# Floor-mounted six-axis robot arm for heavy handling

**Who needs it and why**
- Integrators who build handling cells for foundries, vehicle-part plants and makers of building materials. The arm picks up heavy parts on one side and sets them down on the other.
- They copy our figures into contracts with their customers, so each must hold at full load.
- Plant fitters maintain the arm on site.

**Targets**
- Payload: 130 kg including the gripper, with its centre of mass up to 300 mm beyond the tool face, on its axis.
- Reach: 3,202 mm from the base's turning axis to the wrist centre.
- Movement: the base turns ±180°; the hand rolls at least 220° and tilts at least 110° each way.
- Speed: at least 100°/s at the base, shoulder and elbow, and 150°/s at the wrist axes.
- Repeatability: ±0.1 mm.
- Mass: at most 1,250 kg.
- Foot: within an 800 mm square; connections may overhang at the rear.

**Interfaces**
- Tool screws and dowel to ISO 9409-1-125-6-M10.
- A separate cabinet, not part of this project, holds the controls and motor drives and runs on 400 V three-phase. Its cables plug in at the foot.

**Environment**
- Dusty halls up to 40 °C. Arm IP54, wrist IP65.

**Safety**
- The arm holds its load when power fails.
- If the base overruns at full speed, load and reach, the arm must be stopped mechanically and keep hold of the load. Parts may need renewal afterwards.

**Business**
- 400 arms a year.
- Middle of the market: cost matters, but downtime costs the user more.

---

## What 130 kg at 3.2 m asks

The reach splits into 260 mm from base axis to shoulder, a 1,150 mm lower arm, and a forearm 1,795 mm long and 230 mm above the elbow. The lower arm leans only 80° forward, so the wrist gets to 260 + 1,150 × cos 10° + √(230² + 1,795²) = 3,202 mm. A forearm of 1,777 mm would do if every link could lie level; here it would fall 18 mm short. The tool face lies 260 mm beyond the wrist centre, so the load hangs 560 mm out.

- Tilting the hand: 130 × 9.81 × 0.56 = 714 N m from the load alone.
- Elbow: 130 × 9.81 × 2.355 = 3,003 N m from the load; about 4,500 with forearm and wrist (estimate).
- Shoulder: about 9,900 N m without relief (estimate).
- Base overrun: the load alone carries ½ × 130 × (3.76 m × 2.23 rad/s)² = 4.6 kJ; the whole stretched arm about 7.8 kJ (estimate).

## Three choices that shape the arm

| Question | Option | Outcome |
|---|---|---|
| Relieving the shoulder | Larger motor only | The reducer takes 12,250 N m at peak; 9,900 of weight leaves 2,350 for acceleration |
| | Counterweight | 4,500 N m at 0.6 m needs 765 kg, which breaks the mass limit |
| | **Gas spring** | 28 kN × 161 mm = 4,500 N m with the arm fully forward |
| Driving the wrist | Motors at the elbow, shafts through the forearm | Saves 13.6 kg × 9.81 × 1.7 m = 227 N m at the elbow, but adds long nested shafts |
| | **Motors in the wrist** | The elbow drive has 1,120 N m to spare, so it carries them |
| Stopping the base | Fixed post | Dog and post take up 8.6° at each end: only ±171° |
| | Swinging post on pads alone | 7.8 kJ over a 14 mm pad averages 557 kN; the lugs bear 200 |
| | **Swinging post and yielding tie** | Full turn, with the force held under 55 kN |

## Six drives

Every joint has a servo motor with brake and absolute encoder, and a two-stage cycloidal reducer whose own bearings carry the joint. A planetary head with 3 arcmin of play would let the wrist wander 2.8 mm at full reach.

| Axis | Weight asks, N m (estimate) | Rated / peak, N m | Axis speed | Motor speed / limit, rpm |
|---|---|---|---|---|
| J1 base | none | 4,320 / 7,840 | 128°/s | 3,120 / 4,000 |
| J2 shoulder | 7,000 | 7,370 / 12,250 | 110°/s | 3,520 / 4,000 |
| J3 elbow | 4,500 | 5,620 / 9,310 | 120°/s | 3,700 / 4,000 |
| J4 roll | 750 | 900 / 2,450 | 165°/s | 3,370 / 4,000 |
| J5 tilt | 750 | 850 / 1,500 | 200°/s | 5,910 / 6,000 |
| J6 flange | none, load on axis | 410 / 1,030 | 220°/s | 2,970 / 6,000 |

Rated torque counts 0.8 for a reducer and 0.97 for each spur mesh. Peaks are held to what the reducers take.

J4's bearings alone carry forearm, wrist and load. They see about 3,650 N m of tilt at rest and 6,050 in a full-speed swing, against 7,050 (loads are estimates). So J4 uses the frame and main bearings of J3's unit, although its torque is far smaller.

Flanges pass torque by friction. J2's sixteen M16 give 16 × 103 kN × 0.15 × 0.108 m = 26.7 kN m, above twice the peak. J3's case flange is the tightest: 24 × 38 kN × 0.15 × 0.139 m = 19.0 kN m against 18.6. Margins of 9 and 2 % rest on an assumed friction, so the grip of both must be measured, with liquid gasket in place; a flange that falls short needs added dowels.

Forearm and wrist body are of aluminium, in whose bare threads an M10 clamps with only 22 kN. The forearm's twelve root screws would then pass 12 × 22 × 0.15 × 0.091 = 3.6 kN m, 1.5 times J4's peak, and the twelve at the wrist flange 12 × 22 × 0.15 × 0.106 = 4.2 kN m, 1.7 times. So both joints have steel wire thread inserts. Each screw clamps with 38 kN at the root and with 30 at the wrist, whose washers bear on aluminium (30,000 N / 219 mm² = 137 MPa): 12 × 38 × 0.15 × 0.091 = 6.2 kN m, 2.5 times the peak, and 12 × 30 × 0.15 × 0.106 = 5.7 kN m, 2.3 times.

## Gas spring at the shoulder

Nitrogen at 100 bar acts on the 50 mm rod: 1,963 mm² × 10 MPa = 20 kN at full length. Compressed with the arm fully forward, it gives about 28 kN. A fast stroke at 45 °C may bring 200 bar; the disc bursts at 275. At 275 bar the barrel's 72 mm sealing land, with 9 mm of wall, sees 27.5 × 72 / 18 = 110 MPa, well within S355. Both eyes have spherical roller bearings, which take up misalignment between the pins.

## Stopping a runaway turn

A dog under the turret's rim pushes a post aside until it lands on a padded lug, just past ±180°. The dog is fast to an open ring of annealed stainless steel in the rim. In a crash the dog stands still while the turret runs on and stretches one strand. Normal driving ends short of the lug and leaves the ring alone. The ring starts to yield at about 8.5 kN m (estimate), only 8 % above J1's 7.84 kN m peak, so its yield is to be measured; if the motor alone can stretch it, J1's peak must be set lower, as wider strands would raise the force in a crash. Absorbing 7.8 kJ in 33° means 13.5 kN m on average. The channel allows 36°. That leaves out the motor: still driving at its peak, it would add 7.84 kN m × 0.576 rad = 4.5 kJ, too much for the last 3°. So J1's drive must be proved to cut out before the dog lands, or the stop must be redesigned to take the motor's work too. A longer stroke alone won't do, as the strand's force grows while it stretches.

J2 and J3 have buffers, and J5 cast pads, for motor torque and slow overruns; J4 and J6 have no hard stops. From full speed, control limits and brakes must stop them.

## Cables through turning joints

J1 and J4 have hollow reducers, with motors beside them on spur gears. The harness twists 180° over 550 mm in the base, or 327° a metre. The wrist's leads twist 250° over 720 mm in the forearm, or 347° a metre. Torsion cable for 360° a metre suits both. A 42 mm conduit runs outside the lower arm, where fitters can reach it.

## Materials and processes at 400 a year

| Pieces | Material | Process and what it asks |
|---|---|---|
| Base, turret, lower arm, elbow and tilt housings, balancer blocks | Ductile iron | Sand cast and machined: 1 to 1.5° draft, 3 mm stock |
| Forearm, wrist body and cover | Aluminium A356 | Sand cast, the first two round cores; machined |
| Swing stop | 42CrMo4 | Sand cast, hardened and tempered |
| Spur gears | 16MnCr5 | Turned, hobbed, case-hardened, honed |
| Forearm adapter, tool flange, its cover, cable tubes, idler axle | C45 | Turned |
| Balancer head, gland, rod, eye | C45 | Turned; rod hard-chromed |
| Balancer barrel; piston | S355; cast iron | Honed tube; turned |
| Pins, shaft caps | 42CrMo4 | Turned from tempered bar |
| Stop dog; stop tie | S355; stainless 304 | Flame-cut; laser-cut; reamed as a pair |
| Sheet covers, brackets, motor plate | S235 | Laser-cut, some bent |
| Zero mark | Aluminium 6061-T6 | Milled |
| Battery board | FR4 | Circuit board |

Patterns pay at this volume, and castings give hollow links with bearing seats in one piece. The forearm is aluminium because its 192/174 mm tube weighs 14 kg a metre; in iron it would weigh 37.

Motors, reducers, bearings, seals, thread inserts, connectors and clamps are bought.

## Assembly and service

1. Bolt the base to an open stand. Lower the turret on with its reducer and screw it from below.
2. Fit lower arm and shoulder motor. Pin the gas spring in, then charge it.
3. Wind the thread inserts into forearm and wrist body. Fit the elbow, then the forearm, whose M12 screws go in from behind through J4's carrier. The J4 motor follows, because its hole gives access to three of them.
4. Build the wrist on the bench, bolt it on and plug it in through the forearm's second hatch.

Gauge pins master J1 to J5, and a step gauge J6. Grease plugs on both sides of the reducers let fresh grease drive out the old.

## Check against the brief

| Target | Verdict |
|---|---|
| 130 kg, 300 mm out | To be tested. By estimate every drive carries it, J2 with only 5 % in hand |
| Reach 3,202 mm | Met with the lower arm at its forward end: 260 + 1,150 × cos 10° + √(230² + 1,795²) = 3,202 mm. For the last 18 mm of forearm the load asks 23 N m of elbow and shoulder |
| Base ±180°, roll 220°, tilt 110° | Met: ±180°, ±250°, ±125° |
| 100 and 150°/s | Within the motors' speed limits: lowest are 110 and 165°/s. Not shown at full load: each motor's torque at that speed has to be checked against its maker's curve; acceleration is limited by load and pose |
| ±0.1 mm | To be tested. J1's spur backlash alone is 0.16 / 152.5 / 36 × 3,202 = 0.09 mm between directions of approach |
| 1,250 kg | Met: 1,120 kg |
| 800 mm foot | Met: 690 mm |
| Tool pattern | Met for threads and dowel; the 106 mm recess is no centring fit |
| Cabinet and 400 V | Met: 400 V motors, two coded sockets at the foot |
| 40 °C, IP54 / IP65 | Gas spring allows for 45 °C; motor heat and sealing to be tested |
| Holding without power | To be tested. With no gas, J2's brake must hold 9,900 / 192 = 52 N m |
| Base overrun | To be crash-tested, once J1's cut-out is proved or the stop redesigned |
| 400 a year, mid-market cost | Processes suit the volume; not costed |

Weak spots, all to be settled before release:

- The tie depends on low friction in its channel. Renewing it means lifting the turret. In a dry channel the strand may tear before it has taken the energy, so the stop must pass its crash test with a dry, dusty channel too; that may cost a lining.
- The front shoulder buffer's lug misses its need: by estimate it has hardly any margin against fatigue as cast. If it breaks, arm and load can run past their forward end, so the lug must be made thicker. Still to be worked out are the stress at its root, under J2's peak of 12,250 / 0.207 = 59 kN with the weight of arm and load on top, and the thickness that this asks; it may then freeze worse. The thicker lug needs a fatigue test.
- Some thick places in turret, lower arm and elbow may freeze badly. First castings are to be sectioned.
- The reducers' tilt ratings need their supplier's confirmation. A crash tilts J2's bearings with about 21 kN m of the 22 they take in an emergency (estimate). The crash test must measure this; above 22, J2 needs a larger unit.

I have yet to put the thicker lug into the model that follows. I won't release it without that lug, nor before the flanges' grip, the tie's yield and J1's cut-out are settled, the base stop has held in a dry channel, the lug has passed its fatigue test, the sectioned castings have proved sound and the supplier has confirmed the tilt ratings.

design.py (build123d, millimetres) builds the pieces and their assembly, and ends with product, the parts list, where each made piece names the folder of its shop programs. Its other words: bodies: what moves as one, the first standing still; joins: how the copies of a body hold; joints: a tree, each at 0 in the pose drawn; loops: pins that close a linkage; couples: gears, screws, belts and cables; followers: pushed along until they touch; springs: their two ends; cables: drawn only; order: each copy with the way it comes from, and how far; show: about six seconds of the product at work; stands: false if it is held, hung or bolted down; mounted: what a wall, door or bench holds; pushed: stays until it is moved on; yearly: how many are made in a year; spec: the ratings, loads, sizes and flows of such a product; drives: what moves each axis; tools: tool points with their payload; tolerances: datums, sizes and fits that matter, by piece. Part 1 of 6:

FILE: design.py
"""Six-axis heavy-payload robot arm: 130 kg at a reach of 3202 mm.

The robot faces -X. The lower arm is on its left (-Y); the shoulder and elbow motors are on its right.
The pieces of a link share that link's frame, whose origin lies on the link's own axis.
"""

import math
from functools import cache
from typing import NamedTuple

from build123d import *


# ---------------------------------------------------------------- axes and pose
SHOULDER_OFFSET = 260
SHOULDER_HEIGHT = 645
ARM_LENGTH = 1150
FOREARM_RISE = 230
FOREARM_LENGTH = 1795
FLANGE_REACH = 260
ARM_LEAN = 30  # back from upright
WRIST_DROOP = 28  # down from the forearm's axis

FLOOR = Location()
ARM = Pos(-SHOULDER_OFFSET, 0, SHOULDER_HEIGHT) * Rot(0, ARM_LEAN, 0)
ELBOW = ARM * Pos(0, 0, ARM_LENGTH)
FOREARM = ELBOW * Pos(0, 0, FOREARM_RISE)
WRIST = FOREARM * Pos(-FOREARM_LENGTH, 0, 0)
TILT = WRIST * Rot(0, -WRIST_DROOP, 0)

# ---------------------------------------------------------------- shop standards
STOCK = 3  # on cast faces that are machined
DRAFT, TALL_DRAFT = 1.5, 1  # on what a pattern forms; the second on tall walls
LEAD = 0.8  # lead-in chamfer of seats, spigots and shaft ends
PILOT_PLAY, WIDE_PILOT_PLAY = 0.04, 0.1  # come off the spigot
BEARING_GRIP, DOWEL_GRIP, BUSH_GRIP = 0.02, 0.02, 0.06  # interference of what is pressed; rings and dowels also lie on a shoulder
FLOAT = 0.5  # end play of what its neighbours locate
SLOT_PLAY, SLOT_ROOM = 0.03, 1  # of a dowel in its slot: across, and at each end
PITCH = {3: 0.5, 4: 0.7, 5: 0.8, 6: 1, 8: 1.25, 10: 1.5, 12: 1.75, 16: 2, 20: 2.5}
TAP_DRILL = {3: 2.5, 4: 3.3, 5: 4.2, 6: 5, 8: 6.8, 10: 8.5, 12: 10.2, 16: 14, 20: 17.5}
CLEARANCE = {3: 3.4, 4: 4.5, 5: 5.5, 6: 6.6, 8: 9, 10: 11, 12: 13.5, 16: 17.5}
COUNTERBORE = {5: 10, 6: 11, 8: 15, 10: 18, 12: 20, 16: 26}
DRILL_POINT = 118
PAD_CORNER = 9  # left by the cutter that faces pads
KEYS = {17: (5, 2.3), 19: (6, 2.8), 24: (8, 3.3), 35: (10, 3.3)}  # DIN 6885: shaft, key width, depth in the hub
PLUG_THREAD, PLUG_PITCH, PLUG_LENGTH = 16, 1.5, 10  # DIN 906 grease plugs
SMALL_PLUG = (10, 1, 8)  # thread, pitch, length
UP = (Align.CENTER, Align.CENTER, Align.MIN)


# ---------------------------------------------------------------- faces, patterns and features
def top(z, x=0, y=0):
    return Plane((x, y, z), x_dir=(1, 0, 0), z_dir=(0, 0, 1))


def under(z, x=0, y=0):
    return Plane((x, y, z), x_dir=(1, 0, 0), z_dir=(0, 0, -1))


def left(y, x=0, z=0):
    return Plane((x, y, z), x_dir=(1, 0, 0), z_dir=(0, -1, 0))


def right(y, x=0, z=0):
    return Plane((x, y, z), x_dir=(1, 0, 0), z_dir=(0, 1, 0))


def rear(x, y=0, z=0):
    return Plane((x, y, z), x_dir=(0, 1, 0), z_dir=(1, 0, 0))


def front(x, y=0, z=0):
    return Plane((x, y, z), x_dir=(0, 1, 0), z_dir=(-1, 0, 0))


def flipped(face):
    return Plane(face.origin, x_dir=face.x_dir, z_dir=-face.z_dir)


def spun(face, angle):
    return Plane(face.origin, x_dir=face.x_dir.rotate(Axis((0, 0, 0), face.z_dir), angle), z_dir=face.z_dir)


def moved(face, u=0, v=0, w=0):
    return Plane(face.from_local_coords((u, v, w)), x_dir=face.x_dir, z_dir=face.z_dir)


def polar(radius, angle, centre=(0, 0)):
    return centre[0] + radius * math.cos(math.radians(angle)), centre[1] + radius * math.sin(math.radians(angle))


def ring(circle, count, start=0):
    return tuple(polar(circle / 2, start + k * 360 / count) for k in range(count))


def clusters(circle, count, offsets):
    return tuple(polar(circle / 2, k * 360 / count + offset) for k in range(count) for offset in offsets)


def grid(us, vs):
    return tuple((u, v) for u in us for v in vs)


def rectangle(us, vs, *radius):
    return tuple((us[i], vs[j], *radius) for i, j in ((0, 0), (1, 0), (1, 1), (0, 1)))


def cove(radius):
    """Fills the inside corner between the u and the v axis."""
    return (-2, -2), (-2, radius + 2), (0, radius + 2), (0, 0, radius), (radius + 2, 0), (radius + 2, -2)


def lean(height, taper=DRAFT):
    """What a wall loses to its draft."""
    return height * math.tan(math.radians(taper))


CENTRE = ((0, 0),)


def outline(*corners):
    """A flat face through corners (u, v) or (u, v, radius)."""
    with BuildSketch() as sketch:
        with BuildLine():
            Polyline([corner[:2] for corner in corners], close=True)
        make_face()
        for u, v, *radius in corners:
            if radius:
                fillet(sketch.vertices().sort_by_distance((u, v, 0))[0], radius[0])
    return sketch.sketch


def both_sides(*corners):
    """The corners and their mirror images about the u axis, as one closed outline."""
    return (*corners, *((u, -v, *radius) for u, v, *radius in reversed(corners) if v))


def polar_outline(*corners):
    """A flat face through corners (radius, angle from -x) or (radius, angle, fillet). Sides that run round the origin are arcs."""
    places = [polar(radius, 180 - angle) for radius, angle, *_ in corners]
    with BuildSketch() as sketch:
        with BuildLine():
            for k, (radius, angle, *_) in enumerate(corners):
                last_radius, sweep = corners[k - 1][0], (angle - corners[k - 1][1] + 180) % 360 - 180
                if abs(radius - last_radius) < abs(sweep):
                    ThreePointArc(places[k - 1], polar((radius + last_radius) / 2, 180 - angle + sweep / 2), places[k])
                else:
                    Line(places[k - 1], places[k])
        make_face()
        for place, (_, _, *radius) in zip(places, corners):
            if radius:
                fillet(sketch.vertices().sort_by_distance((*place, 0))[0], radius[0])
    return sketch.sketch


def ridged(square, corner):
    """A rounded square whose two sides have draft from a parting along the u axis."""
    half = square / 2
    return outline(*both_sides((half, 0), (half - lean(half, TALL_DRAFT), half, corner), (lean(half, TALL_DRAFT) - half, half, corner), (-half, 0)))


def prism(face, corners, depth, mode=Mode.ADD, taper=0):
    """Extrudes an outline from a face; a taper gives its sides draft."""
    with BuildPart() as body:
        extrude(face * outline(*corners), depth)
        if taper:
            draft(body.faces() - body.faces().filter_by(face), face, taper)
    add(body.part, mode=mode)


def turned(face, corners, mode=Mode.ADD):
    """Revolves an outline of (radius, height) about the normal of a face."""
    revolve(Plane(face.origin, x_dir=face.x_dir, z_dir=-face.y_dir) * outline(*corners), Axis(face.origin, face.z_dir), mode=mode)


def boss(face, diameter, height, mode=Mode.ADD, taper=0):
    with Locations(face):
        if taper:
            Cone(diameter / 2, diameter / 2 - lean(height, taper), height, align=UP, mode=mode)
        else:
            Cylinder(diameter / 2, height, align=UP, mode=mode)


def block(face, length, width, height, radius, mode=Mode.ADD, taper=0):
    with BuildSketch(face) as plan:
        RectangleRounded(length, width, radius)
    extrude(plan.sketch, height, taper=taper, mode=mode)


def parted(face, corners, above, below, mode=Mode.ADD, taper=DRAFT):
    """Extrudes an outline both ways from a mould's parting, with draft."""
    with BuildPart() as halves:
        prism(face, corners, above, taper=taper)
        prism(flipped(face), [(u, -v, *radius) for u, v, *radius in corners], below, taper=taper)
    add(halves.part, mode=mode)


def blend(casting, radius=5):
    """Rounds the corners where the last feature meets the rest."""
    fillet(casting.edges(Select.NEW), radius)


class Holes(NamedTuple):
    """Like holes in one face, whose normal points out of the metal."""
    face: Plane
    points: tuple
    drill: float
    depth: float
    through: bool = False
    thread: float = 0
    pitch: float = 0
    thread_length: float = 0
    sink: tuple = (0, 0)
    reamed: bool = False

    def profile(self):
        radius, above = self.drill / 2, STOCK + 1
        if self.through:
            radius = max(radius, self.thread / 2)
            end = [(radius, -self.depth), (0, -self.depth)]
        else:
            end = [(radius, -self.depth), (0, -self.depth - radius / math.tan(math.radians(DRILL_POINT / 2)))]
        wide, deep = (self.thread, self.thread_length) if self.thread and not self.through else self.sink
        mouth = [(wide / 2, above), (wide / 2, -deep), (radius, -deep)] if wide > self.drill else [(radius, above)]
        return [(0, above), *mouth, *end]


class Seat(NamedTuple):
    """A machined round face, recess or bore."""
    face: Plane
    diameter: float
    depth: float = 0
    lead: float = 0
    above: float = STOCK + 1

    def profile(self):
        radius = self.diameter / 2
        mouth = [(radius + self.lead, self.above), (radius + self.lead, 0), (radius, -self.lead)] if self.lead else [(radius, self.above)]
        return [(0, self.above), *mouth, (radius, -self.depth), (0, -self.depth)]


class Pad(NamedTuple):
    """A machined flat."""
    face: Plane
    length: float
    width: float
    above: float = STOCK + 1


class Groove(NamedTuple):
    """Takes an O-ring in a flat face."""
    face: Plane
    circle: float
    wide: float
    depth: float

    def profile(self):
        inner, outer = (self.circle - self.wide) / 2, (self.circle + self.wide) / 2
        return [(inner, 1), (outer, 1), (outer, -self.depth), (inner, -self.depth)]


class Channel(NamedTuple):
    """A milled way round the origin of a face, between two walls."""
    face: Plane
    inner: tuple
    outer: tuple
    depth: float


class Track(NamedTuple):
    """A groove round the outside of a drum."""
    face: Plane
    bottom: float
    mouth: float
    wide: float

    def profile(self):
        return rectangle((self.bottom, self.mouth), (0, self.wide))


class Slot(NamedTuple):
    """Takes a dowel that only clocks: it fits across, and leaves room along the x of its face."""
    face: Plane
    wide: float
    depth: float


class Dowel(NamedTuple):
    """Clocks a bolted joint, so that its zero survives a repair. Half of it lies in each piece"""
    size: int
    length: int
    radius: float
    angle: float = 0
    puller: int = 0  # thread in its end, by which it is drawn

    def hole(self, face, wall=0, hand=1):
        """Blind, or through a wall. On the facing piece the angle has the other hand."""
        return Holes(face, (polar(self.radius, hand * self.angle),), self.size, wall or self.length / 2 + 3, bool(wall), reamed=True)

    def seat(self, face):
        """The hole that keeps it."""
        return self.hole(face)._replace(drill=self.size - DOWEL_GRIP, depth=self.length / 2)

    def slot(self, face, wall=0, hand=1, locator=(0, 0)):
        """In place of the hole. It points at the spigot or dowel that locates the piece, and so takes up the scatter of their distance."""
        hole = self.hole(face, wall, hand)
        u, v = hole.points[0]
        return Slot(spun(moved(face, u, v), math.degrees(math.atan2(v - locator[1], u - locator[0]))), self.size + SLOT_PLAY, hole.depth)


# A gauge pin through a pair of reamed holes, one in each link, masters an axis: arm upright, forearm level, hand straight
# The sixth axis is mastered with a step gauge, from the notch in the tool flange to the pad of the tilt bracket.
GAUGES = {"J1": Dowel(8, 12, 279, 25), "J2": Dowel(8, 12, 198, 129), "J3": Dowel(8, 12, 175, 240), "J4": Dowel(6, 12, 155, 90), "J5": Dowel(6, 12, 101, 55)}


def tapped(face, points, size, length, through=False, pitch=None):
    drill, pitch = (size - pitch, pitch) if pitch else (TAP_DRILL[size], PITCH[size])
    return Holes(face, points, drill, length if through else length + 3 * pitch, through, size, pitch, length)


def clear(face, points, size, wall, sink=0):
    return Holes(face, points, CLEARANCE[size], wall, True, sink=(COUNTERBORE[size], sink) if sink else (0, 0))


def pilot_radius(diameter):
    """Of the spigot that enters a pilot."""
    return (diameter - (WIDE_PILOT_PLAY if diameter > 200 else PILOT_PLAY)) / 2


def lead_in(face, diameter):
    """The chamfer at the mouth of a bore that is cut from its other end."""
    return Seat(face, diameter, 2 * LEAD, LEAD)


def port(face, wall):
    return tapped(face, CENTRE, PLUG_THREAD, wall, through=True, pitch=PLUG_PITCH)


def drilled_port(face, size, pitch, length, depth):
    """The tapping drill runs on, as the grease's way to a room that lies deep in the piece."""
    return Holes(face, CENTRE, size - pitch, depth, False, size, pitch, length + 3)


def radial(face, radius, angle):
    """On a round whose axis is the normal of a face."""
    outward = spun(face, angle).x_dir
    return Plane(face.origin + outward * radius, x_dir=face.z_dir, z_dir=outward)


def machine(features):
    """Cuts a piece's seats, pads and holes from the part in hand."""
    cutters = []
    for feature in features.values():
        with BuildPart() as cutter:
            if isinstance(feature, Pad):
                block(Plane.XY, feature.length, feature.width, feature.above, PAD_CORNER)
            elif isinstance(feature, Slot):
                with BuildSketch(top(-feature.depth)):
                    SlotCenterToCenter(2 * SLOT_ROOM, feature.wide)
                extrude(amount=feature.depth + STOCK + 1)
            elif isinstance(feature, Channel):
                extrude(polar_outline(*feature.outer) - polar_outline(*feature.inner), feature.depth, dir=(0, 0, -1))
            else:
                turned(Plane.XY, feature.profile())
        cutters += [moved(feature.face, u, v).location * cutter.solid() for u, v in getattr(feature, "points", CENTRE)]
    add(cutters, mode=Mode.SUBTRACT)


# ---------------------------------------------------------------- servo motors, with brake and absolute encoder
class Servo(NamedTuple):
    frame: float
    body: float
    cap: float
    flange: float
    spigot: float
    circle: float
    screw: int
    shaft: float
    shaft_length: float
    shaft_screw: int
    kilograms: float
    rated: float  # N m
    peak: float
    top_speed: int  # a minute

    @property
    def points(self):
        return ring(self.circle, 4, 45)

    @property
    def sockets(self):
        return {"power": rear(self.frame / 2 + SOCKET_HIGH, 0, -0.84 * self.body), "encoder": rear(self.frame / 2 + SOCKET_HIGH, 0, -self.body - self.cap / 2)}


LARGE = Servo(176, 250, 38, 20, 114.3, 200, 12, 35, 79, 12, 30, 38, 115, 4000)
LONG = LARGE._replace(body=300, kilograms=38, rated=48, peak=140)
MEDIUM = Servo(130, 210, 36, 14, 110, 145, 8, 24, 50, 10, 13, 9.5, 28, 4000)
SMALL = Servo(100, 172, 38, 12, 95, 115, 8, 19, 25, 6, 6.8, 6.4, 19, 6000)
SPIGOT_HIGH, SHAFT_SHOULDER, SOCKET_HIGH = 3, 4, 4
MOTOR_RING, MOTOR_GROOVE = (124, 3), (4, 2.3)  # O-ring under a large motor, squeezed by 23 %
PLUGS = {"power": (28, 20), "encoder": (20, 14)}  # body, thread
PLUG_HIGH, PLUG_NOSE, PLUG_STUB = 20, 34, 6
LINE_PLUGS = {"power": (20, 15, 20), "encoder": (15, 12, 16)}  # body, thread, and the thread of its coupling in the entry plate
LINE_PLUG_LONG, COUPLING_ENDS, COUPLING_PITCH = 40, (-12, 14), 1.5
COUPLING_FACES = (under(COUPLING_ENDS[0]), top(COUPLING_ENDS[1]))


def motor_groove(face):
    return Groove(face, sum(MOTOR_RING), *MOTOR_GROOVE)


# ---------------------------------------------------------------- two-stage cycloidal reducers
class Reducer(NamedTuple):
    """Heights count from the carrier's face."""
    case: float
    length: float
    flange: float
    flange_from: float
    flange_to: float
    case_points: tuple
    case_screw: int
    case_sink: float
    head: float
    head_high: float
    carrier_points: tuple
    carrier_screw: int
    bore: float
    crank_circle: float
    sun: float
    ratio: float
    peak: float  # N m that it takes when starting and stopping
    moment: float  # N m of tilt that its bearings take at work; in an emergency stop, twice that
    kilograms: float
    dowel: Dowel
    socket: float = 0  # depth of a pilot in the carrier's face
    pillar_angles: tuple = (43, 77)

    def level(self, share):
        return self.head_high + share * (self.length - self.head_high)

    @property
    def journal(self):
        return round(0.85 * self.case)

    @property
    def pillars(self):
        return clusters(1.26 * self.crank_circle, 3, self.pillar_angles)


FLANGE_SPIGOT = (100, 10)
J1_GEAR = Reducer(384, 125, 440, 53, 83, ring(414, 16), 12, 0, 326, 6, ring(280, 12, 15), 16, 120, 216, 128, 36, 7840, 20500, 76, Dowel(12, 40, 140))
J2_GEAR = Reducer(284, 120, 325, 26, 50, ring(304, 24), 12, 0, 242, 6, clusters(216, 4, (-21, -7, 7, 21)), 16, 56, 136, 48, 192, 12250, 11000, 48, Dowel(12, 40, 78, 45))
J3_GEAR = Reducer(256, 125, 300, 87, 113, ring(278, 24), 10, 0, 218, 6, clusters(184, 4, (-30.5, -13, 13, 30.5)), 16, 56, 124, 48, 185, 9310, 7050, 40, Dowel(12, 40, 78, 45))
# The fourth is a hollow unit in the third's frame, with the same main bearings: they alone carry forearm, wrist and load.
J4_GEAR = Reducer(J3_GEAR.case, J3_GEAR.length, J3_GEAR.flange, 21, 53, ring(278, 12, 15), 10, 11, J3_GEAR.head, 6, (), 12, 66, 140, 72, 43, 2450, J3_GEAR.moment, 38, Dowel(8, 20, 62, 180), pillar_angles=(46, 60, 74))
J5_GEAR = Reducer(150, 62, 180, 36, 50, ring(166, 20, 9), 8, 0, 128, 6, ring(100, 12, 15), 10, 20, 76, 26, 81, 1500, 2000, 7, Dowel(8, 20, 26, 180))
J6_GEAR = Reducer(128, 70, 160, 18, 35, ring(144, 16, 11.25), 6, 7, 128, 10, ring(84, 12, 15), 10, 20, 60, 24, 81, 1030, 1660, 5.5, Dowel(8, 20, 22, 60), FLANGE_SPIGOT[1])
# The dowels of the fourth to the sixth lie midway between two cranks, where an anvil reaches the carrier's back
# Every flange passes an emergency stop, twice the peak, by friction alone (0.15; a screw clamps with M6 13, M10 38, M12 55 and M16 103 kN, an M8 in aluminium with 14).
#   In N m, case and carrier against what is asked: J1 27400 and 25900 against 15680; J2 30200 and 26600 against 24500; J3 19000 and 22700 against 18620;
#   J4 9500 and 6500 against 4900; J5 3500 and 3400 against 3000; J6 2260 and 2870 against 2060.
GEAR_EFFICIENCY, MESH_EFFICIENCY = 0.8, 0.97
THROUGH_BOLT_SEAT = 86  # the forearm is bolted from behind, through the pillars of the fourth carrier


# ---------------------------------------------------------------- spur gears
class Gear(NamedTuple):
    module: float
    teeth: int
    start: float
    end: float

    @property
    def radius(self):
        return self.module * self.teeth / 2


# The flanks are honed after hardening, at a gear shop; that step and its stock are left out
PRESSURE_ANGLE, BACKLASH = 20, 0.08  # comes off each tooth
J1_PINION, J1_WHEEL = Gear(2.5, 30, 124, 150), Gear(2.5, 122, 0, 22)
J4_PINION, J4_WHEEL = Gear(2, 26, 42, 64), Gear(2, 74, 0, 18)
J5_PINION, J5_IDLER, J5_WHEEL = Gear(2, 21, 12, 28), Gear(2, 74, 0, 16), Gear(2, 46, 4, 20)


class Pinion(NamedTuple):
    gear: Gear
    servo: Servo
    hub: float
    cap: tuple  # diameter, height, and thickness under the screw's head
    cap_seat: float


# A cup of tempered steel bridges each pinion's bore, and passes its screw's whole preload (55, 38 and 13 kN) on to the shaft's shoulder without yielding.
# Friction there alone then carries nearly twice the motor's torque, or more, so the key doesn't rock.
PINIONS = {"J1": Pinion(J1_PINION, LARGE, 55, (44, 20, 12), 125), "J4": Pinion(J4_PINION, MEDIUM, 38, (30, 14, 8), 51), "J5": Pinion(J5_PINION, SMALL, 32, (26, 10, 4), 25.5)}


class CentreGear(NamedTuple):
    """A wheel on a hollow reducer's input sleeve, with the cable tube through it."""
    gear: Gear
    tube: float
    tube_bore: float
    sleeve_flange: tuple  # diameter, thickness
    points: tuple
    screw: int
    sink: float
    bearing: tuple  # bore, outside, width
    bearing_at: float
    seal: tuple

    @property
    def bore(self):
        return self.tube + TUBE_GAP

    @property
    def pilot(self):
        return self.bore + 10

    @property
    def cuts(self):
        return {"screw holes": clear(top(self.gear.end), self.points, self.screw, self.gear.end + 1, sink=self.sink)}


J1_CENTRE = CentreGear(J1_WHEEL, 100, 90, (190, 10), ring(170, 6), 8, 11, (120, 150, 16), 25, (100, 120, 12))
J4_CENTRE = CentreGear(J4_WHEEL, 50, 40, (110, 8), ring(94, 6), 6, 9, (60, 78, 10), 22, (50, 72, 8))
TUBE_GAP = 4  # on the diameter, round a cable tube
SLEEVE_SPIGOT = 3
SEAL_STEP = 2  # between a centre gear's bearing and its seal


class CableTube(NamedTuple):
    centre: CentreGear
    flange: float
    thick: float
    length: float
    points: tuple
    screw: int

    @property
    def o_ring(self):
        return self.centre.tube - 2 * TUBE_CORD, TUBE_CORD

    @property
    def groove(self):
        """Its diameter, and where it starts and ends."""
        middle = self.thick + TUBE_RING_AT
        return self.centre.tube - 2 * TUBE_GROOVE[1], middle - TUBE_GROOVE[0] / 2, middle + TUBE_GROOVE[0] / 2

    @property
    def cuts(self):
        return {"screw holes": clear(under(0), self.points, self.screw, self.thick + 1)}


TUBE_CORD, TUBE_GROOVE, TUBE_RING_AT = 2, (2.65, 1.55), 12  # an O-ring keeps the grease from the flange, squeezed by 22 %
J1_TUBE = CableTube(J1_CENTRE, 138, 8, 232, ring(122, 4, 45), 6)
J4_TUBE = CableTube(J4_CENTRE, 76, 6, 230, ring(64, 4, 45), 5)

# ---------------------------------------------------------------- base
FOOT, FOOT_CORNER, FOOT_PAD, FOOT_PAD_HIGH = 690, 62, 163, 40
FOOT_PLATE = (10, 32)
ANCHOR_HOLE, ANCHORS = 24, grid((-305, 305), (-228, 228)) + grid((-228, 228), (-300, 300))  # for M20 anchors
FLOOR_DOWEL, FLOOR_DOWELS = 12, grid((-272, 272), (-298, 298))
LIFTING_THREADS = grid((-268, 268), (-258, 258))  # for M20 eyebolts, by which the folded robot is slung
J1_FACE, BASE_CEILING = 205, 180
BASE_PARTING = 20
CONE = ((0, BASE_PARTING), (296, BASE_PARTING), (295, 64, 25), (233, 180, 25), (231.5, 238, 3), (0, 238))
CONE_ROOM = ((0, 0), (279, 0), (279, 60, 20), (215, BASE_CEILING - STOCK, 15), (0, BASE_CEILING - STOCK))
CONE_WELL = ((0, J1_FACE + 4), (197, J1_FACE + 4, 3), (198.5, 250), (0, 250))
BOX_BACK, BOX_BOTTOM, BOX_TOP = 440, BASE_PARTING, 209
BOX_PLAN = both_sides((0, 188), (305, 188, 20), (351, 234, 20), (BOX_BACK + 20, 234))
BOX_ROOM = both_sides((130, 172), (311, 172, 30), (357, 218, 10), (BOX_BACK - 20, 218, 8))
BOX_WALL = 13
BOX_FACE = rear(BOX_BACK, 0, 115)
BOX_WINDOW, BOX_PLATE = (408, 140), (452, 180)
BOX_SCREWS = grid((-213, -71, 71, 213), (-80, 80))
SIDE_BOX_WIDE, SIDE_BOX_TOP = 332, 152
SIDE_FACE = right(308, 0, 96)
SIDE_WINDOW, SIDE_PLATE = (256, 56), (306, 96)
SIDE_SCREWS = grid((-142, 0, 142), (-39, 39))
PLATE, STRIP = 6, 5  # laser-cut covers, and brackets
STOP_PIVOT = top(BOX_TOP + 6, 408)
# The first axis's stop holds the robot at full stretch, load and speed, 7.8 kJ. The fuse is the stop tie in the turret's rim, which keeps the force on the post under 55 kN.
#   The dog's tab stays straight, so that force goes into the pad; the pivot gets 15 kN and 2 kN m at most. Its shoulder shears at 350 kN, and lifts at 7 kN m. The lugs bear 200 kN.
# The hard stops of the other axes take the motors' peak torque and an overrun at teaching speed. From full speed the controller's limits and the brakes stop them.
STOP_ARM, STOP_POST, STOP_HIGH, STOP_LINK, STOP_EYE = 86, 38, 73, 44, 52
STOP_BUSH, STOP_THREAD, STOP_HEAD = (25, 28, 30), (20, 27), (36, 18, 12)
STOP_PIN, STOP_THICK = STOP_BUSH[0], STOP_BUSH[2]
STOP_SHOULDER, STOP_BOSS_DEEP = 50, 72  # the screw's shoulder is let into the boss, so that its neck takes no shear
STOP_SEAT = moved(STOP_PIVOT, w=STOP_THICK + 0.2 - STOP_SHOULDER)  # leaves the swing stop its end play
STOP_SWING = 41.8  # from there the dog pushes it back at any friction under 0.5; its post is greased
STOP_LUG, STOP_LUG_X, STOP_LUG_Y, STOP_LUG_TOP = (62, 18), 352, 90, 269
STOP_GUSSET, STOP_GUSSET_THICK = ((100, BOX_TOP - 1), (168, BOX_TOP - 1), (128, STOP_LUG_TOP - 2), (100, STOP_LUG_TOP - 2)), 16
STOP_GUSSETS_X, STOP_RIB_UNDER = (STOP_LUG_X - 21, STOP_LUG_X + 21), 162  # a rib runs across the box under each pair of gussets
STOP_PAD = (STOP_LUG[0], 20, 14)  # it backs the post just under the dog, so that the link is hardly twisted
STOP_PAD_FACES = [face(side * STOP_LUG_Y, STOP_LUG_X, STOP_LUG_TOP - STOP_PAD[1] / 2) for face, side in ((right, -1), (left, 1))]
BASE_SEAL = (J1_GEAR.case, 410, 12)  # runs on the reducer's case, and so makes the well under it the bottom of the gear room
BASE_PORT = front(-232, 0, 220)  # grease that is pumped in at the deck passes the reducer, and leaves here
GAUGE_BOSS_TOP = 245
HARNESS_FACE, HARNESS_EAR = spun(under(BASE_CEILING, 168), 90), 42
EARTH_FACE = (20, 0.5)  # bare metal under an earth terminal
FOOT_EARTH = Seat(top(FOOT_PAD_HIGH, 312, 292), EARTH_FACE[0], 2)  # for the works' earth strap
BASE_EARTH = under(BASE_CEILING, 20, -100)
BASE_CUTS = {
    **{f"foot pad {k + 1}": Pad(under(0, x, y), FOOT_PAD + 12, FOOT_PAD + 12) for k, (x, y) in enumerate(grid(*[((FOOT_PAD - FOOT) / 2, (FOOT - FOOT_PAD) / 2)] * 2))},
    "ceiling": Seat(under(BASE_CEILING), 384),
    "seal seat": Seat(top(CONE[-1][1]), *BASE_SEAL[1:], LEAD),
    "carrier seat": Seat(top(J1_FACE + 4), J1_GEAR.head, 4, LEAD),
    "tube bore": Seat(top(J1_FACE), J1_CENTRE.tube, J1_FACE - BASE_CEILING + 1, LEAD),
    "tube lead-in": lead_in(under(BASE_CEILING), J1_CENTRE.tube),
    "stop boss": Seat(STOP_PIVOT, STOP_EYE + 12),
    "stop pin seat": Seat(STOP_PIVOT, STOP_PIN, STOP_PIVOT.origin.Z - STOP_SEAT.origin.Z, LEAD),
    **{f"pad seat {k + 1}": Pad(top(STOP_LUG_TOP - STOP_PAD[1] - FLOAT, STOP_LUG_X, side * (STOP_LUG_Y - 12)), 104, 24, 25) for k, side in enumerate((-1, 1))},  # its step keeps the pad from turning
    "connector face": Pad(BOX_FACE, 490, 215),
    "side face": Pad(SIDE_FACE, 340, 100),
    "anchor holes": Holes(top(FOOT_PAD_HIGH), ANCHORS, ANCHOR_HOLE, FOOT_PAD_HIGH + 1, True),
    "dowel holes": Holes(top(FOOT_PAD_HIGH), FLOOR_DOWELS, FLOOR_DOWEL, FOOT_PAD_HIGH + 1, True, reamed=True),
    "carrier holes": clear(top(J1_FACE), J1_GEAR.carrier_points, 16, 26),
    "carrier dowel": J1_GEAR.dowel.slot(top(J1_FACE), 26),
    "tube threads": tapped(under(BASE_CEILING), J1_TUBE.points, J1_TUBE.screw, 15),
    "clamp threads": tapped(HARNESS_FACE, grid((-HARNESS_EAR, HARNESS_EAR), (0,)), 6, 12),
    "lifting threads": tapped(top(FOOT_PAD_HIGH), LIFTING_THREADS, 20, FOOT_PAD_HIGH + 1, through=True),
    "earth face": FOOT_EARTH,
    "earth thread": tapped(FOOT_EARTH.face, CENTRE, 8, 18),
    "inner earth thread": tapped(BASE_EARTH, CENTRE, 6, 10),
    "gauge hole": GAUGES["J1"].hole(top(GAUGE_BOSS_TOP)),
    "stop thread": tapped(STOP_SEAT, CENTRE, STOP_THREAD[0], STOP_THREAD[1] + 4),
    **{f"pad hole {k + 1}": clear(moved(flipped(face), w=STOP_LUG[1]), CENTRE, 8, STOP_LUG[1] + 1) for k, face in enumerate(STOP_PAD_FACES)},
    "connector plate threads": tapped(BOX_FACE, BOX_SCREWS, 6, 14),
    "side plate threads": tapped(SIDE_FACE, SIDE_SCREWS, 6, 14),
    "grease port": tapped(BASE_PORT, CENTRE, PLUG_THREAD, PLUG_LENGTH + 3, pitch=PLUG_PITCH),
    "grease way": Holes(BASE_PORT, CENTRE, 8, 38, True),
}
SOCKET_Y, SOCKET_FLANGE, SOCKET_WINDOW = 176, (43, 140, 4), (35, 112)  # heavy connectors of size 24B
SOCKET_SCREWS = grid((-16, 16), (-65, 65))
POWER_CONTACTS = {6: grid((-11, 0, 11), (-44, -33, -22)), 3: grid((-9, 0, 9), (-8, 1, 10)), 2: grid((-9, 0, 9), (22, 29, 36, 43))}  # large motors, small motors, brakes
SIGNAL_CONTACTS = {2: grid(range(-9, 10, 6), range(-45, 46, 6))}
BOARD, BOARD_THICK, BOARD_SCREWS, STANDOFF = (110, 50), 1.6, grid((-50, 50), (-20, 20)), 12  # comes out with the side plate
BATTERY_PLUG = (38, 0)
CELLS, CELL_LONG = grid((16,), (14, -14)), 52  # the plus ends of two AA holders
STANDOFF_SHANK, EARTH_TAG, LOCK_WASHER = 4.2, 1, (6.4, 11, 1)
EARTH_POINT = ((-100, -45),)

# ---------------------------------------------------------------- turret
J1_CASE_FACE = J1_FACE + J1_GEAR.flange_to
J1_WHEEL_Z = J1_FACE + J1_GEAR.length + 1 + J1_CENTRE.sleeve_flange[1]
J1_BEARING_Z = J1_WHEEL_Z + J1_CENTRE.bearing_at
DECK_UNDER, DECK_TOP, DECK_BOSS = 372, 395, 402
TURRET_PARTING = 306
DRUM = ((0, 241), (237, 241, 2), (238.5, 298, 4), (291.8, 298, 3), (292, TURRET_PARTING), (291.8, 315, 4), (269, 333, 8), (267.5, DECK_TOP, 3), (0, DECK_TOP))
DRUM_ROOM = ((0, 230), (224, 230), (224, J1_CASE_FACE - STOCK), (189, J1_CASE_FACE - STOCK), (189, 336), (246, 336, 12), (246, 374, 12), (98, 374), (92, J1_BEARING_Z - STOCK),
             (72, J1_BEARING_Z - STOCK), (72, 379), (57, 379), (57, 393), (49, 393), (47, 440), (0, 440))
BRACKET_BACK, BRACKET_OUT, BRACKET_WALL = 250, -320, 29
DECK = ((-338, 88, 8), (-338, -75, 30), (-192, -190, 300), (-50, BRACKET_OUT, 110), (BRACKET_BACK - 2, BRACKET_OUT), (BRACKET_BACK - 2, -122), (150, 100), (-190, 186))
WALL_PLAN = ((-150, -229), (-50, BRACKET_OUT, 110), (BRACKET_BACK - 2, BRACKET_OUT), (BRACKET_BACK - 2, BRACKET_OUT + BRACKET_WALL), (-39, BRACKET_OUT + BRACKET_WALL, 81), (-130, -207))
WALL_SIDE = ((-122, 380), (-122, 398), (-20, 512, 500), (130, 613, 230), (260, 613), (260, 380))
WALL_ARCH = ((-15, 399, 10), (105, 399, 10), (105, 515, 59), (-15, 515, 59))
WEB_PLAN = ((-96, 30), (-96, -54), (-41, -67, 60), (99, -162, 80), (BRACKET_BACK - 2, -162), (BRACKET_BACK - 2, -132), (111, -132, 55), (-10, -31, 120))
WEB_TOP = 618
WEB_SIDE = ((-100, 380), (-100, 665), (-48, 665), (-48, WEB_TOP, 40), (260, WEB_TOP), (260, 380))  # sweeps up into the lug of the rear buffer
WEB_ARCH = ((-80, 380), (52, 380), (52, 580, 60), (-80, 580, 50))
CHEEK, CHEEK_IN, CHEEK_OUT = 370, -62, 35
CHEEK_SIDE = ((-408, 560), (-385, 480, 150), (-338, 390, 40), (-338, DECK_UNDER), (-80, DECK_UNDER), (-80, 640))
CHEEK_FRONT = ((CHEEK_IN + 1, 660), (CHEEK_IN + 1, 470, 150), (-80, DECK_TOP), (-80, 360), (88, 360), (88, 400, 100), (CHEEK_OUT - 1, 600, 200), (CHEEK_OUT - 1, 660))
CHEEK_CLEAR = ((-385, 540), (-362, 480), (-316, DECK_TOP, 12), (0, DECK_TOP), (0, 540))
CHEEK_BAY = ((-358, 474), (-314, DECK_TOP + 3, 12), (-196, DECK_TOP + 3, 8), (-196, 474))
CHEEK_POCKET = ((-345, 462, 10), (-315, 402, 10), (-105, 402, 12), (-105, 505, 10), (-230, 445, 150))
NOSE_RIB, NOSE_RIBS = ((-338, 375), (-291, TURRET_PARTING), (-255, TURRET_PARTING), (-255, 375)), (-72, 0, 72)
# The leg's rear flange pulls the roof of the gear room up. A rib with a wide root carries it on to the drum's wall
LEG_RIB_SIDE = ((-40, 380), (275, 380), (275, DECK_TOP), (100, 462, 120), (40, 565), (-40, 565))
LEG_RIB_X, LEG_RIB_THICK, LEG_RIB_ROOT = -92, 28, 22
J2_FACE, J2_MOTOR_FACE = -16, 10
J2_AXIS = (-SHOULDER_OFFSET, SHOULDER_HEIGHT)
BUFFER_RADIUS, BUFFER, BUFFER_Y = 207, (36, 16), -30
BUFFER_SEAT = 3  # with a button head on it, the buffer gives half its height before the cam meets steel
BUFFER_SEATS = [Plane((polar(BUFFER_RADIUS, angle, J2_AXIS)[0], BUFFER_Y, polar(BUFFER_RADIUS, angle, J2_AXIS)[1]), x_dir=(0, 1, 0),
                      z_dir=(polar(1, angle + way)[0], 0, polar(1, angle + way)[1])) for angle, way in ((207, -90), (18, 90))]
J1_MOTOR_ANGLE, J1_MOTOR_FACE = 72, 490
J1_MOTOR_XY = polar(J1_PINION.radius + J1_WHEEL.radius, J1_MOTOR_ANGLE)
PIN_X, PIN_Z, BALANCER_Y = 290, 503, -220
BLOCK_Y, BLOCK_WIDE, BLOCK_FOOT, BLOCK_SCREW_Z = 70, 56, 28, 88  # from the balancer's plane to the screws
BLOCK_FACES = [rear(BRACKET_BACK, BALANCER_Y + side * BLOCK_Y, PIN_Z) for side in (-1, 1)]
DOG_TOP, DOG_THICK, DOG_ARC, DOG_TAB = 297, 25, (242, 291, 32), (358, 60)
DOG_SCREWS = tuple(polar(268, 180 + angle) for angle in (-26, -11, 11, 26))
DOG_DOWELS = [Dowel(16, 40, 263, 180 + angle, 8) for angle in (-18.5, 18.5)]  # both bear in a crash, so their holes are reamed through dog and tie together
DOG_TONGUE = (232, 10)  # radius, thickness: it runs in a track round the drum, and keeps the dog up
# The dog is fast to the shoe of the stop tie, an open ring of annealed stainless steel in a channel under the rim. In a crash the turret runs on, and stretches the strand that trails.
#   The head of the other strand shears its M5 and slides. Coated with PTFE and laid in MoS2 paste (friction 0.05 to 0.1), the tie yields from 8.5 kN m and brakes with 18 at the end.
#   It takes 7.8 kJ in 30 to 33 degrees, stretched by 24 % (it breaks at 45); at 36 degrees the shoe meets the channel's end. Each dowel of the dog gets 38 kN.
#   That tilts the second reducer with 16.5 kN m (21 with the balancer), the third with 9 and the fourth with 8, of the 22, 14.1 and 14.1 that they take in an emergency.
#   After a crash the tie with its dog, its two screws and the pad are renewed, and the harness, twisted once to 390 degrees a metre, is inspected.
TIE_THICK, TIE_SHIFT, TIE_WALL = 12, 5, 247  # its centre lies behind the axis, which gives room to the shoe in front and to the heads behind
TIE_WIDE, TIE_ENDS, TIE_STROKE = (9.5, 7.8), (33, 155), 36  # a strand tapers as friction on the wall takes its pull
TIE_SHOE, TIE_GROOVE, TIE_EAR = 287, 18, 10
TIE_FLANK = 0.23  # degrees a millimetre, which sets the flanks of shoe and heads at 45 degrees
TIE_NECK, TIE_BACK = TIE_ENDS[1] + TIE_FLANK * (TIE_GROOVE - TIE_WIDE[1]), 180 - TIE_STROKE / 2
TIE_SHOE_END = TIE_ENDS[0] - TIE_FLANK * (TIE_SHOE - TIE_WALL - TIE_WIDE[0])
TIE_HEAD, TIE_EARS = (TIE_WALL - TIE_EAR, TIE_WALL + TIE_GROOVE + TIE_EAR), TIE_NECK + TIE_FLANK * TIE_EAR
TIE_PLAN = both_sides((TIE_WALL, 0), (TIE_WALL, TIE_NECK, 10), (TIE_HEAD[0], TIE_EARS, 10), (TIE_HEAD[0], TIE_BACK, 2), (TIE_HEAD[1], TIE_BACK, 2), (TIE_HEAD[1], TIE_EARS, 10),
                      (TIE_WALL + TIE_WIDE[1], TIE_ENDS[1], 20), (TIE_WALL + TIE_WIDE[0], TIE_ENDS[0], 20), (TIE_SHOE, TIE_SHOE_END, 10), (TIE_SHOE, 0))
TIE_SCREWS = tuple(polar(TIE_WALL + TIE_GROOVE / 2, side * (180 - TIE_EARS)) for side in (-1, 1))
TIE_FLOOR, TIE_ROOM = under(DOG_TOP + TIE_THICK, TIE_SHIFT), TIE_ENDS[0] + TIE_STROKE
TIE_GAP, TIE_PLAY = 0.2, 0.1  # its play at the wall, and at the heads in degrees
TIE_CHANNEL = Channel(moved(TIE_FLOOR, w=TIE_THICK),
                      both_sides((TIE_WALL - TIE_GAP, 0), (TIE_WALL - TIE_GAP, TIE_NECK - TIE_PLAY, 10), (TIE_HEAD[0] - FLOAT, TIE_EARS + TIE_FLANK * FLOAT - TIE_PLAY, 9)),
                      both_sides((TIE_SHOE + FLOAT, 0), (TIE_SHOE + FLOAT, TIE_SHOE_END + TIE_STROKE, 9), (TIE_WALL + TIE_GROOVE, TIE_ROOM - TIE_FLANK * (TIE_GROOVE - TIE_WIDE[0]), 3),
                                 (TIE_WALL + TIE_GROOVE, TIE_NECK - TIE_PLAY, 3), (TIE_HEAD[1] + FLOAT, TIE_EARS + TIE_FLANK * FLOAT - TIE_PLAY, 9)), TIE_THICK)
DECK_FACE, DECK_EAR = top(DECK_TOP, -22, -112), 38
GAUGE_LUG = (8, 32)  # the sides of the shoulder's zero mark
GUIDE_FACE = left(BRACKET_OUT - 1, 120, 429)
GUIDE_SCREWS = grid((0,), (-20, 20))
POINTER_FACE = top(326, 281)
POINTER_SCREWS = grid((0,), (-8, 8))

TURRET_PORTS = (top(DECK_TOP, 170, 60), top(DECK_TOP, -135, -115))
# The reducers of the second to the sixth axis each have a port on both sides, so that fresh grease drives the old through discs and bearings, and air leaves.
J2_PORT = radial(left((J2_FACE + J2_MOTOR_FACE) / 2, *J2_AXIS), CHEEK / 2 - 0.5, 57)  # into the room in front of the motor, between two screws
TURRET_CUTS = {
    "case face": Seat(under(J1_CASE_FACE), 444),
    "case bore": Seat(under(J1_CASE_FACE), J1_GEAR.case, 49, LEAD),
    "bearing boss": Seat(under(J1_BEARING_Z), 192),
    "bearing seat": Seat(under(J1_BEARING_Z), J1_CENTRE.bearing[1] + WIDE_PILOT_PLAY, J1_CENTRE.bearing[2] + FLOAT, LEAD),
    "bearing relief": Seat(under(J1_BEARING_Z), 140, J1_CENTRE.bearing[2] + SEAL_STEP),
    "seal seat": Seat(under(J1_BEARING_Z), J1_CENTRE.seal[1], J1_CENTRE.bearing[2] + SEAL_STEP + J1_CENTRE.seal[2]),
    "tube passage": Seat(under(J1_BEARING_Z), J1_CENTRE.tube + TUBE_GAP, 38),
    "J1 motor face": Pad(top(J1_MOTOR_FACE, *J1_MOTOR_XY), 190, 190),
    "J1 motor pilot": Seat(top(J1_MOTOR_FACE, *J1_MOTOR_XY), LARGE.spigot, 6, LEAD),
    "J1 motor groove": motor_groove(top(J1_MOTOR_FACE, *J1_MOTOR_XY)),
    "J2 carrier seat": Seat(left(J2_FACE - 4, *J2_AXIS), J2_GEAR.head, 4, LEAD),
    "J2 motor face": Seat(right(J2_MOTOR_FACE, *J2_AXIS), 256),
    "J2 motor pilot": Seat(left(J2_FACE, *J2_AXIS), LARGE.spigot, J2_MOTOR_FACE - J2_FACE + 1),
    "J2 motor lead-in": lead_in(right(J2_MOTOR_FACE, *J2_AXIS), LARGE.spigot),
    "J2 motor groove": motor_groove(right(J2_MOTOR_FACE, *J2_AXIS)),
    "outer block face": Pad(BLOCK_FACES[0], 76, 290, 9),
    "inner block face": Pad(BLOCK_FACES[1], 76, 290, 9),
    "guide pad": Pad(GUIDE_FACE, 60, 80),
    "pointer pad": Pad(POINTER_FACE, 20, 44, 12),
    "dog track": Track(under(DOG_TOP + FLOAT), DOG_TONGUE[0] - 2, DOG_ARC[1] + 2, DOG_TONGUE[1] + 2 * FLOAT),
    "tie channel": TIE_CHANNEL,
    "case threads": tapped(under(J1_CASE_FACE), J1_GEAR.case_points, 12, 24),
    "tie threads": tapped(TIE_FLOOR, TIE_SCREWS, 5, 10),
    "J1 gauge hole": GAUGES["J1"].hole(under(DOG_TOP), 32, -1),
    "J2 gauge hole": GAUGES["J2"].hole(right(GAUGE_LUG[1], *J2_AXIS), GAUGE_LUG[1] - GAUGE_LUG[0] + 1, -1),
    "clamp threads": tapped(DECK_FACE, grid((-DECK_EAR, DECK_EAR), (0,)), 6, 11),
    "J1 motor threads": tapped(top(J1_MOTOR_FACE, *J1_MOTOR_XY), LARGE.points, 12, 26, through=True),
    "J2 carrier holes": clear(right(J2_MOTOR_FACE, *J2_AXIS), J2_GEAR.carrier_points, 16, 27),
    "J2 carrier dowel": J2_GEAR.dowel.slot(right(J2_MOTOR_FACE, *J2_AXIS), 27),
    "J2 motor threads": tapped(right(J2_MOTOR_FACE, *J2_AXIS), LARGE.points, 12, 27, through=True),
    "outer block threads": tapped(BLOCK_FACES[0], grid((0,), (-BLOCK_SCREW_Z, BLOCK_SCREW_Z)), 16, 28),
    "inner block threads": tapped(BLOCK_FACES[1], grid((0,), (-BLOCK_SCREW_Z, BLOCK_SCREW_Z)), 16, 28),
    "guide threads": tapped(GUIDE_FACE, GUIDE_SCREWS, 8, 15),
    "accessory threads": tapped(left(BRACKET_OUT + lean(554 - DECK_UNDER, TALL_DRAFT), 165, 554), grid((-20, 20), (0,)), 10, 14),
    "pointer threads": tapped(POINTER_FACE, POINTER_SCREWS, 5, 10),
    "front buffer thread": tapped(BUFFER_SEATS[0], CENTRE, 8, 17),
    "rear buffer thread": tapped(BUFFER_SEATS[1], CENTRE, 8, 17),
    **{f"grease port {k + 1}": port(face, 22) for k, face in enumerate(TURRET_PORTS)},
    "J2 grease way": drilled_port(J2_PORT, PLUG_THREAD, PLUG_PITCH, PLUG_LENGTH, (CHEEK - LARGE.spigot) / 2 + 1),
    "drain holes": Holes(top(DECK_TOP), ((228, BALANCER_Y), (132, -274)), 8, DECK_TOP - DECK_UNDER + 1, True),
}

# ---------------------------------------------------------------- lower arm
# height, front, rear, inner face, outer face, outer chamfer, inner front chamfer
ARM_ROWS = ((-90, -262, 150, -70, -322, 10, 88), (0, -240, 135, -70, -326, 15, 80), (200, -201, 112, -72, -347, 20, 14), (400, -154, 91, -122, -368, 20, 12),
            (600, -110, 99, -176, -384, 20, 12), (800, -97, 131, -214, -388, 20, 12), (1000, -115, 170, -222, -368, 20, 12), (1150, -156, 174, -221, -338, 12, 8), (1310, -200, 176, -221, -322, 6, 6))
ARM_WALL, ARM_ASLANT, ARM_PARTING = 14, 55, -282
ARM_HEAD, ARM_HUB = 304, 346
HUB_OUT, HUB_WALL = -150, 12
HUB_ROOM = ((0, 0), (J2_GEAR.case / 2 + 3, 0), (J2_GEAR.case / 2 + 3, 12), (J2_GEAR.case / 2 - STOCK, 12), (J2_GEAR.case / 2 - STOCK, 90), (0, 90))
HEAD_RECESS, HEAD_FLOOR = 286, -288
J2_CASE_FACE = J2_FACE - J2_GEAR.flange_to
ARM_INNER = CHEEK_IN - 5  # where the arm's cast face runs past the turret's cheek
J3_FACE, J3_MOTOR_FACE = -105, -60
J3_CASE_FACE = J3_FACE - J3_GEAR.flange_to
EAR_X, EAR, EAR_OUT, FORK_OUT = -165, 150, -326, -290
# The web round the ear ends clear of the balancer's barrel, also with the arm on its front stop
FORK = ((-200, -110), (-211, -33), (-228, -12, 50), (-184, 200), (-152, 330), (60, 285, 100), (200, 280), (200, -200), (-200, -200))
FORK_ROOT, EAR_WEB_ROOT = 25, 20  # radii where the inner cheek meets the box and the end of that web
EAR_WEB_END = Plane((FORK[1][0], HUB_OUT, FORK[1][1]), x_dir=(0, -1, 0), z_dir=(FORK[1][0] - FORK[0][0], 0, FORK[1][1] - FORK[0][1]))
NOTCH = ((-22, 165), (112, 207))
EYE_BEARING = (35, 72, 28)  # sealed spherical roller bearings, which take up what the two pins are out of line
PIN, PIN_SHOULDER, PIN_HEAD, EYE_GAP = EYE_BEARING[0], 44, 50, 0.2
EYE_HALF = EYE_BEARING[2] / 2 + EYE_GAP  # from the balancer's plane to what locates the turret's inner ring, whose load hardly swings
# The arm's pin turns under its load. So its inner ring is tight on it, and a screw through the pin clamps the ring between the pin's shoulder and this face of the arm.
RING_FACE = BALANCER_Y + EYE_BEARING[2] / 2
PIN_BOSS, FORK_HALF = 104, 23  # the cast faces of the fork stay 6 and more clear of the eye
CAP, CAP_FACE, CAP_THICK = 90, -314, 8
ARM_PIN_END = BALANCER_Y + 58
SIGHT_HOLE = Plane((-228, -218, 62), x_dir=(0, 1, 0), z_dir=(-1, 0, 0.2))
ARM_CORE_HOLES = (620, 860)
CAM_ANGLE, CAM_HALF, CAM_RADII = 102.5, 18, (189, 228)  # meets the turret's buffers just past each end of the range
J3_RANGE, OVERRUNS = (-95, 80), (5, 2)  # the elbow's lugs meet the front and the rear buffer this far past the ends
ELBOW_BUFFER, ELBOW_BUFFER_STUD = (20, 10), (6, 10)
LUG_FLANK = ((178, 33), (230, 22))


def off_flank(along, off, *radius):
    """A place beside the flank of an elbow's lug."""
    (u, v), (far_u, far_v) = LUG_FLANK
    slope = math.degrees(math.atan2(far_v - v, far_u - u))
    return *polar(off, slope + 90, polar(along, slope, (u, v))), *radius


# A buttress on the arm carries each buffer. Squeezed by 40 %, the buffer lets the lug land on the iron beside it, which takes the motor's peak torque, 48 kN
STOP_BLOCK_ROOT, STOP_BLOCK_HIGH, BUFFER_ALONG, BUFFER_GIVES = -238, 47, 9.5, 4
STOP_SEAT_OFF = ELBOW_BUFFER[1] - lean(STOP_BLOCK_HIGH - ELBOW_BUFFER[0] / 2 - 1, TALL_DRAFT)
STOP_BLOCK = (off_flank(-8, STOP_SEAT_OFF, 6), off_flank(21, STOP_SEAT_OFF), off_flank(23, STOP_SEAT_OFF - BUFFER_GIVES), off_flank(37, STOP_SEAT_OFF - BUFFER_GIVES, 3),
              off_flank(46, 76, 16), off_flank(-8, 76, 16))
STOP_PLINTH = (off_flank(-14, 0, 10), off_flank(42, 0, 8), off_flank(53, 82, 22), off_flank(-14, 82, 22))
LUG_ANGLES = (147, 59)
STOP_BLOCKS = [(spun(left(STOP_BLOCK_ROOT, 0, ARM_LENGTH), lug + limit + side * overrun), side) for lug, limit, overrun, side in zip(LUG_ANGLES, J3_RANGE[::-1], OVERRUNS, (1, -1))]


def buffer_seat(face, side):
    """On a stop block's first side, which has draft."""
    high = STOP_BLOCK_HIGH - ELBOW_BUFFER[0] / 2 - 1
    seat, beside, foot = (face.from_local_coords((u, side * v, w)) for (u, v), w in (
        (off_flank(BUFFER_ALONG, ELBOW_BUFFER[1]), -high), (off_flank(BUFFER_ALONG + 1, ELBOW_BUFFER[1]), -high), (off_flank(BUFFER_ALONG, STOP_SEAT_OFF), 0)))
    return Plane(seat, x_dir=foot - seat, z_dir=(beside - seat).cross(foot - seat) * side)


ELBOW_BUFFER_SEATS = [buffer_seat(*stop) for stop in STOP_BLOCKS]
ARM_RIB = ((-40, 230), (-40, 330), (60, 310), (200, 305), (200, 230))  # closes the box where the fork ends
ARM_POCKET = ((-150, 150, 20), (-35, 186, 40), (90, 224, 10), (90, 284, 10), (58, 286), (-60, 311), (-150, 311))  # thins the fork's outer cheek, so that it freezes sound
ARM_PAD = left(-374, -130, 183)
CLAMP_BOSSES = (left(-408, -3, 300), left(-408, 18, 850))
CLAMP_PLATE, CLAMP_PLATE_SHIFT, CLAMP_PLATE_SCREWS = (76, 112), 44, grid((-28, 28), (0,))
ARM_PORTS = (left(HUB_OUT, -32, -119), left(HUB_OUT, 32, 119), left(HEAD_FLOOR, -59, ARM_LENGTH + 60), left(HEAD_FLOOR, 23, ARM_LENGTH - 83))
PIN_FLOOR = left(ARM_PIN_END + 2, EAR_X)
ARM_CUTS = {
    "J2 case face": Seat(right(J2_CASE_FACE), ARM_HUB + 6),
    "J2 case bore": Seat(right(J2_CASE_FACE), J2_GEAR.case, 62, LEAD),
    "J3 case face": Seat(right(J3_CASE_FACE, 0, ARM_LENGTH), ARM_HEAD + 2),
    "J3 case bore": Seat(right(J3_CASE_FACE, 0, ARM_LENGTH), J3_GEAR.case, 14, LEAD),
    "cap recess": Seat(left(EAR_OUT, EAR_X), CAP, CAP_FACE + CAP_THICK - EAR_OUT, above=8),
    "outer pin bore": Seat(left(CAP_FACE + CAP_THICK, EAR_X), PIN_HEAD, RING_FACE - CAP_FACE - CAP_THICK, LEAD),  # its floor faces the inner boss
    "inner pin bore": Seat(left(RING_FACE, EAR_X), PIN, PIN_FLOOR.origin.Y - RING_FACE),
    "accessory pad": Pad(ARM_PAD, 60, 84),
    "lower clamp boss": Pad(CLAMP_BOSSES[0], 124, 46),
    "upper clamp boss": Pad(CLAMP_BOSSES[1], 124, 46),
    "J2 case threads": tapped(right(J2_CASE_FACE), J2_GEAR.case_points, 12, 25),
    "J3 case threads": tapped(right(J3_CASE_FACE, 0, ARM_LENGTH), J3_GEAR.case_points, 10, 22),
    "accessory threads": tapped(ARM_PAD, grid((-12.5, 12.5), (-17.5, 17.5)), 6, 12),
    "lower clamp threads": tapped(CLAMP_BOSSES[0], CLAMP_PLATE_SCREWS + grid((-43, 43), (0,)), 6, 15),
    "upper clamp threads": tapped(CLAMP_BOSSES[1], CLAMP_PLATE_SCREWS + grid((-43, 43), (0,)), 6, 15),
    **{f"grease port {k + 1}": port(face, 15) for k, face in enumerate(ARM_PORTS)},
    "pin thread": tapped(PIN_FLOOR, CENTRE, 12, 27),
    "J2 gauge hole": GAUGES["J2"].hole(right(J2_CASE_FACE), hand=-1),
    "J3 gauge hole": GAUGES["J3"].hole(right(ARM_ROWS[6][3], 0, ARM_LENGTH), hand=-1),
    **{f"buffer thread {k + 1}": tapped(seat, CENTRE, ELBOW_BUFFER_STUD[0], ELBOW_BUFFER_STUD[1] + 2) for k, seat in enumerate(ELBOW_BUFFER_SEATS)},
}

# ---------------------------------------------------------------- elbow housing
J4_FACE = -331
J4_CASE_FACE = J4_FACE + J4_GEAR.flange_to
J4_WHEEL_X = J4_FACE + J4_GEAR.length + 1 + J4_CENTRE.sleeve_flange[1]
J4_BEARING_X = J4_WHEEL_X + J4_CENTRE.bearing_at
BARREL, HOOD_WALL, BULKHEAD = 324, 24, J4_BEARING_X + 16
ELBOW_HUB, ELBOW_HUB_SIDES, ELBOW_SKIRT = 330, (-189, -90), 306
HOOD_CURVE = ((-245, 400), (-150, 362), (-50, 302), (46, 220), (132, 96))
HOOD_LIP = ((BULKHEAD, 30), (BULKHEAD, -50), (-100, -110), (0, -110), (0, 30))  # keeps the hood's edge blunt
CHIN_CURVE = ((-138, -88), (-162, -56), (-195, -8), (-235, 38), (J4_CASE_FACE - STOCK, 72))
CHIN_ROOM = ((-228, 64), (-176, 4, 200), (-140, -52), (-100, -110), (200, -110), (200, 64))
GUSSET, GUSSET_THICK = ((-186, -4), (-186, 215), (BULKHEAD + 8, 215), (-90, 130), (0, 0)), 18  # ties the bulkhead to the hub
# A buttress beside the gusset leads the forearm's sideways moment from the bulkhead straight into the hub's boss. It stays under the access cap and the motor's face
BUTTRESS, BUTTRESS_FACE = ((BULKHEAD - 16, 66), (BULKHEAD - 16, 121), (0, 121), (0, -30), (-112, -30)), J3_MOTOR_FACE - 4
BUTTRESS_ROOT = 18  # radius between its face and the bulkhead
CHIN_SLOPE = 39
CHIN_HOLE = Plane((-212, -70, 12), x_dir=(0, 1, 0), z_dir=(-0.75, 0, -0.66))
CHIN_BLOCK = moved(CHIN_HOLE, 50, -74, 14)
SCOOP = ((-262, 228), (-262, 88, 24), (-219, 88, 18), (-186, 155, 80), (-184, 228))
WINDOW_ENDS, WINDOW_WIDE = ((-120, 275), (-52, 240)), 54
GUSSET_WINDOW = ((-95, 192, 4), (-20, 174, 2), (-88, 146, 4))
LUG, LUG_POCKET, LUG_FACE, LUG_POCKET_DEEP = both_sides(*((u, v + 1, 4) for u, v in LUG_FLANK)), both_sides((187, 20, 4), (219, 13, 4)), -215, 30
ELBOW_SIDE = -170
ELBOW_PADS = left(ELBOW_SIDE, -199, 270)
ELBOW_BRACKETS = (left(ELBOW_SIDE, -124, 210), spun(right(-ELBOW_SIDE, -220, 188), 180))
BRACKET_SCREWS = grid((-19, 19), (0,))
J4_MOTOR_ANGLE, J4_MOTOR_FACE = -8, BULKHEAD + 24
J4_MOTOR_YZ = polar(J4_PINION.radius + J4_WHEEL.radius, J4_MOTOR_ANGLE, (0, FOREARM_RISE))
ELBOW_PORT = Plane((-218, *polar(BARREL / 2 - 2, 203, (0, FOREARM_RISE))), x_dir=(1, 0, 0), z_dir=(0, *polar(1, 203)))
BULKHEAD_PORTS = [rear(BULKHEAD, *polar(96, angle, (0, FOREARM_RISE))) for angle in (70, 265)]
J4_SPIN = J4_MOTOR_ANGLE + 60  # of the carrier: three of its bolts lie behind the motor's hole, and three behind each access cap
J4_MOTOR_HOLE, ACCESS_CAP, ACCESS_LEAD = 76, 65, 2
J4_GALLERY = (133, -232, -196)  # leads the grease from the port round the reducer's case: radius, from, to
ACCESS_HOLES = [polar(86, J4_MOTOR_ANGLE + angle, (0, FOREARM_RISE)) for angle in (120, 240)]
J3_BOSS = 250
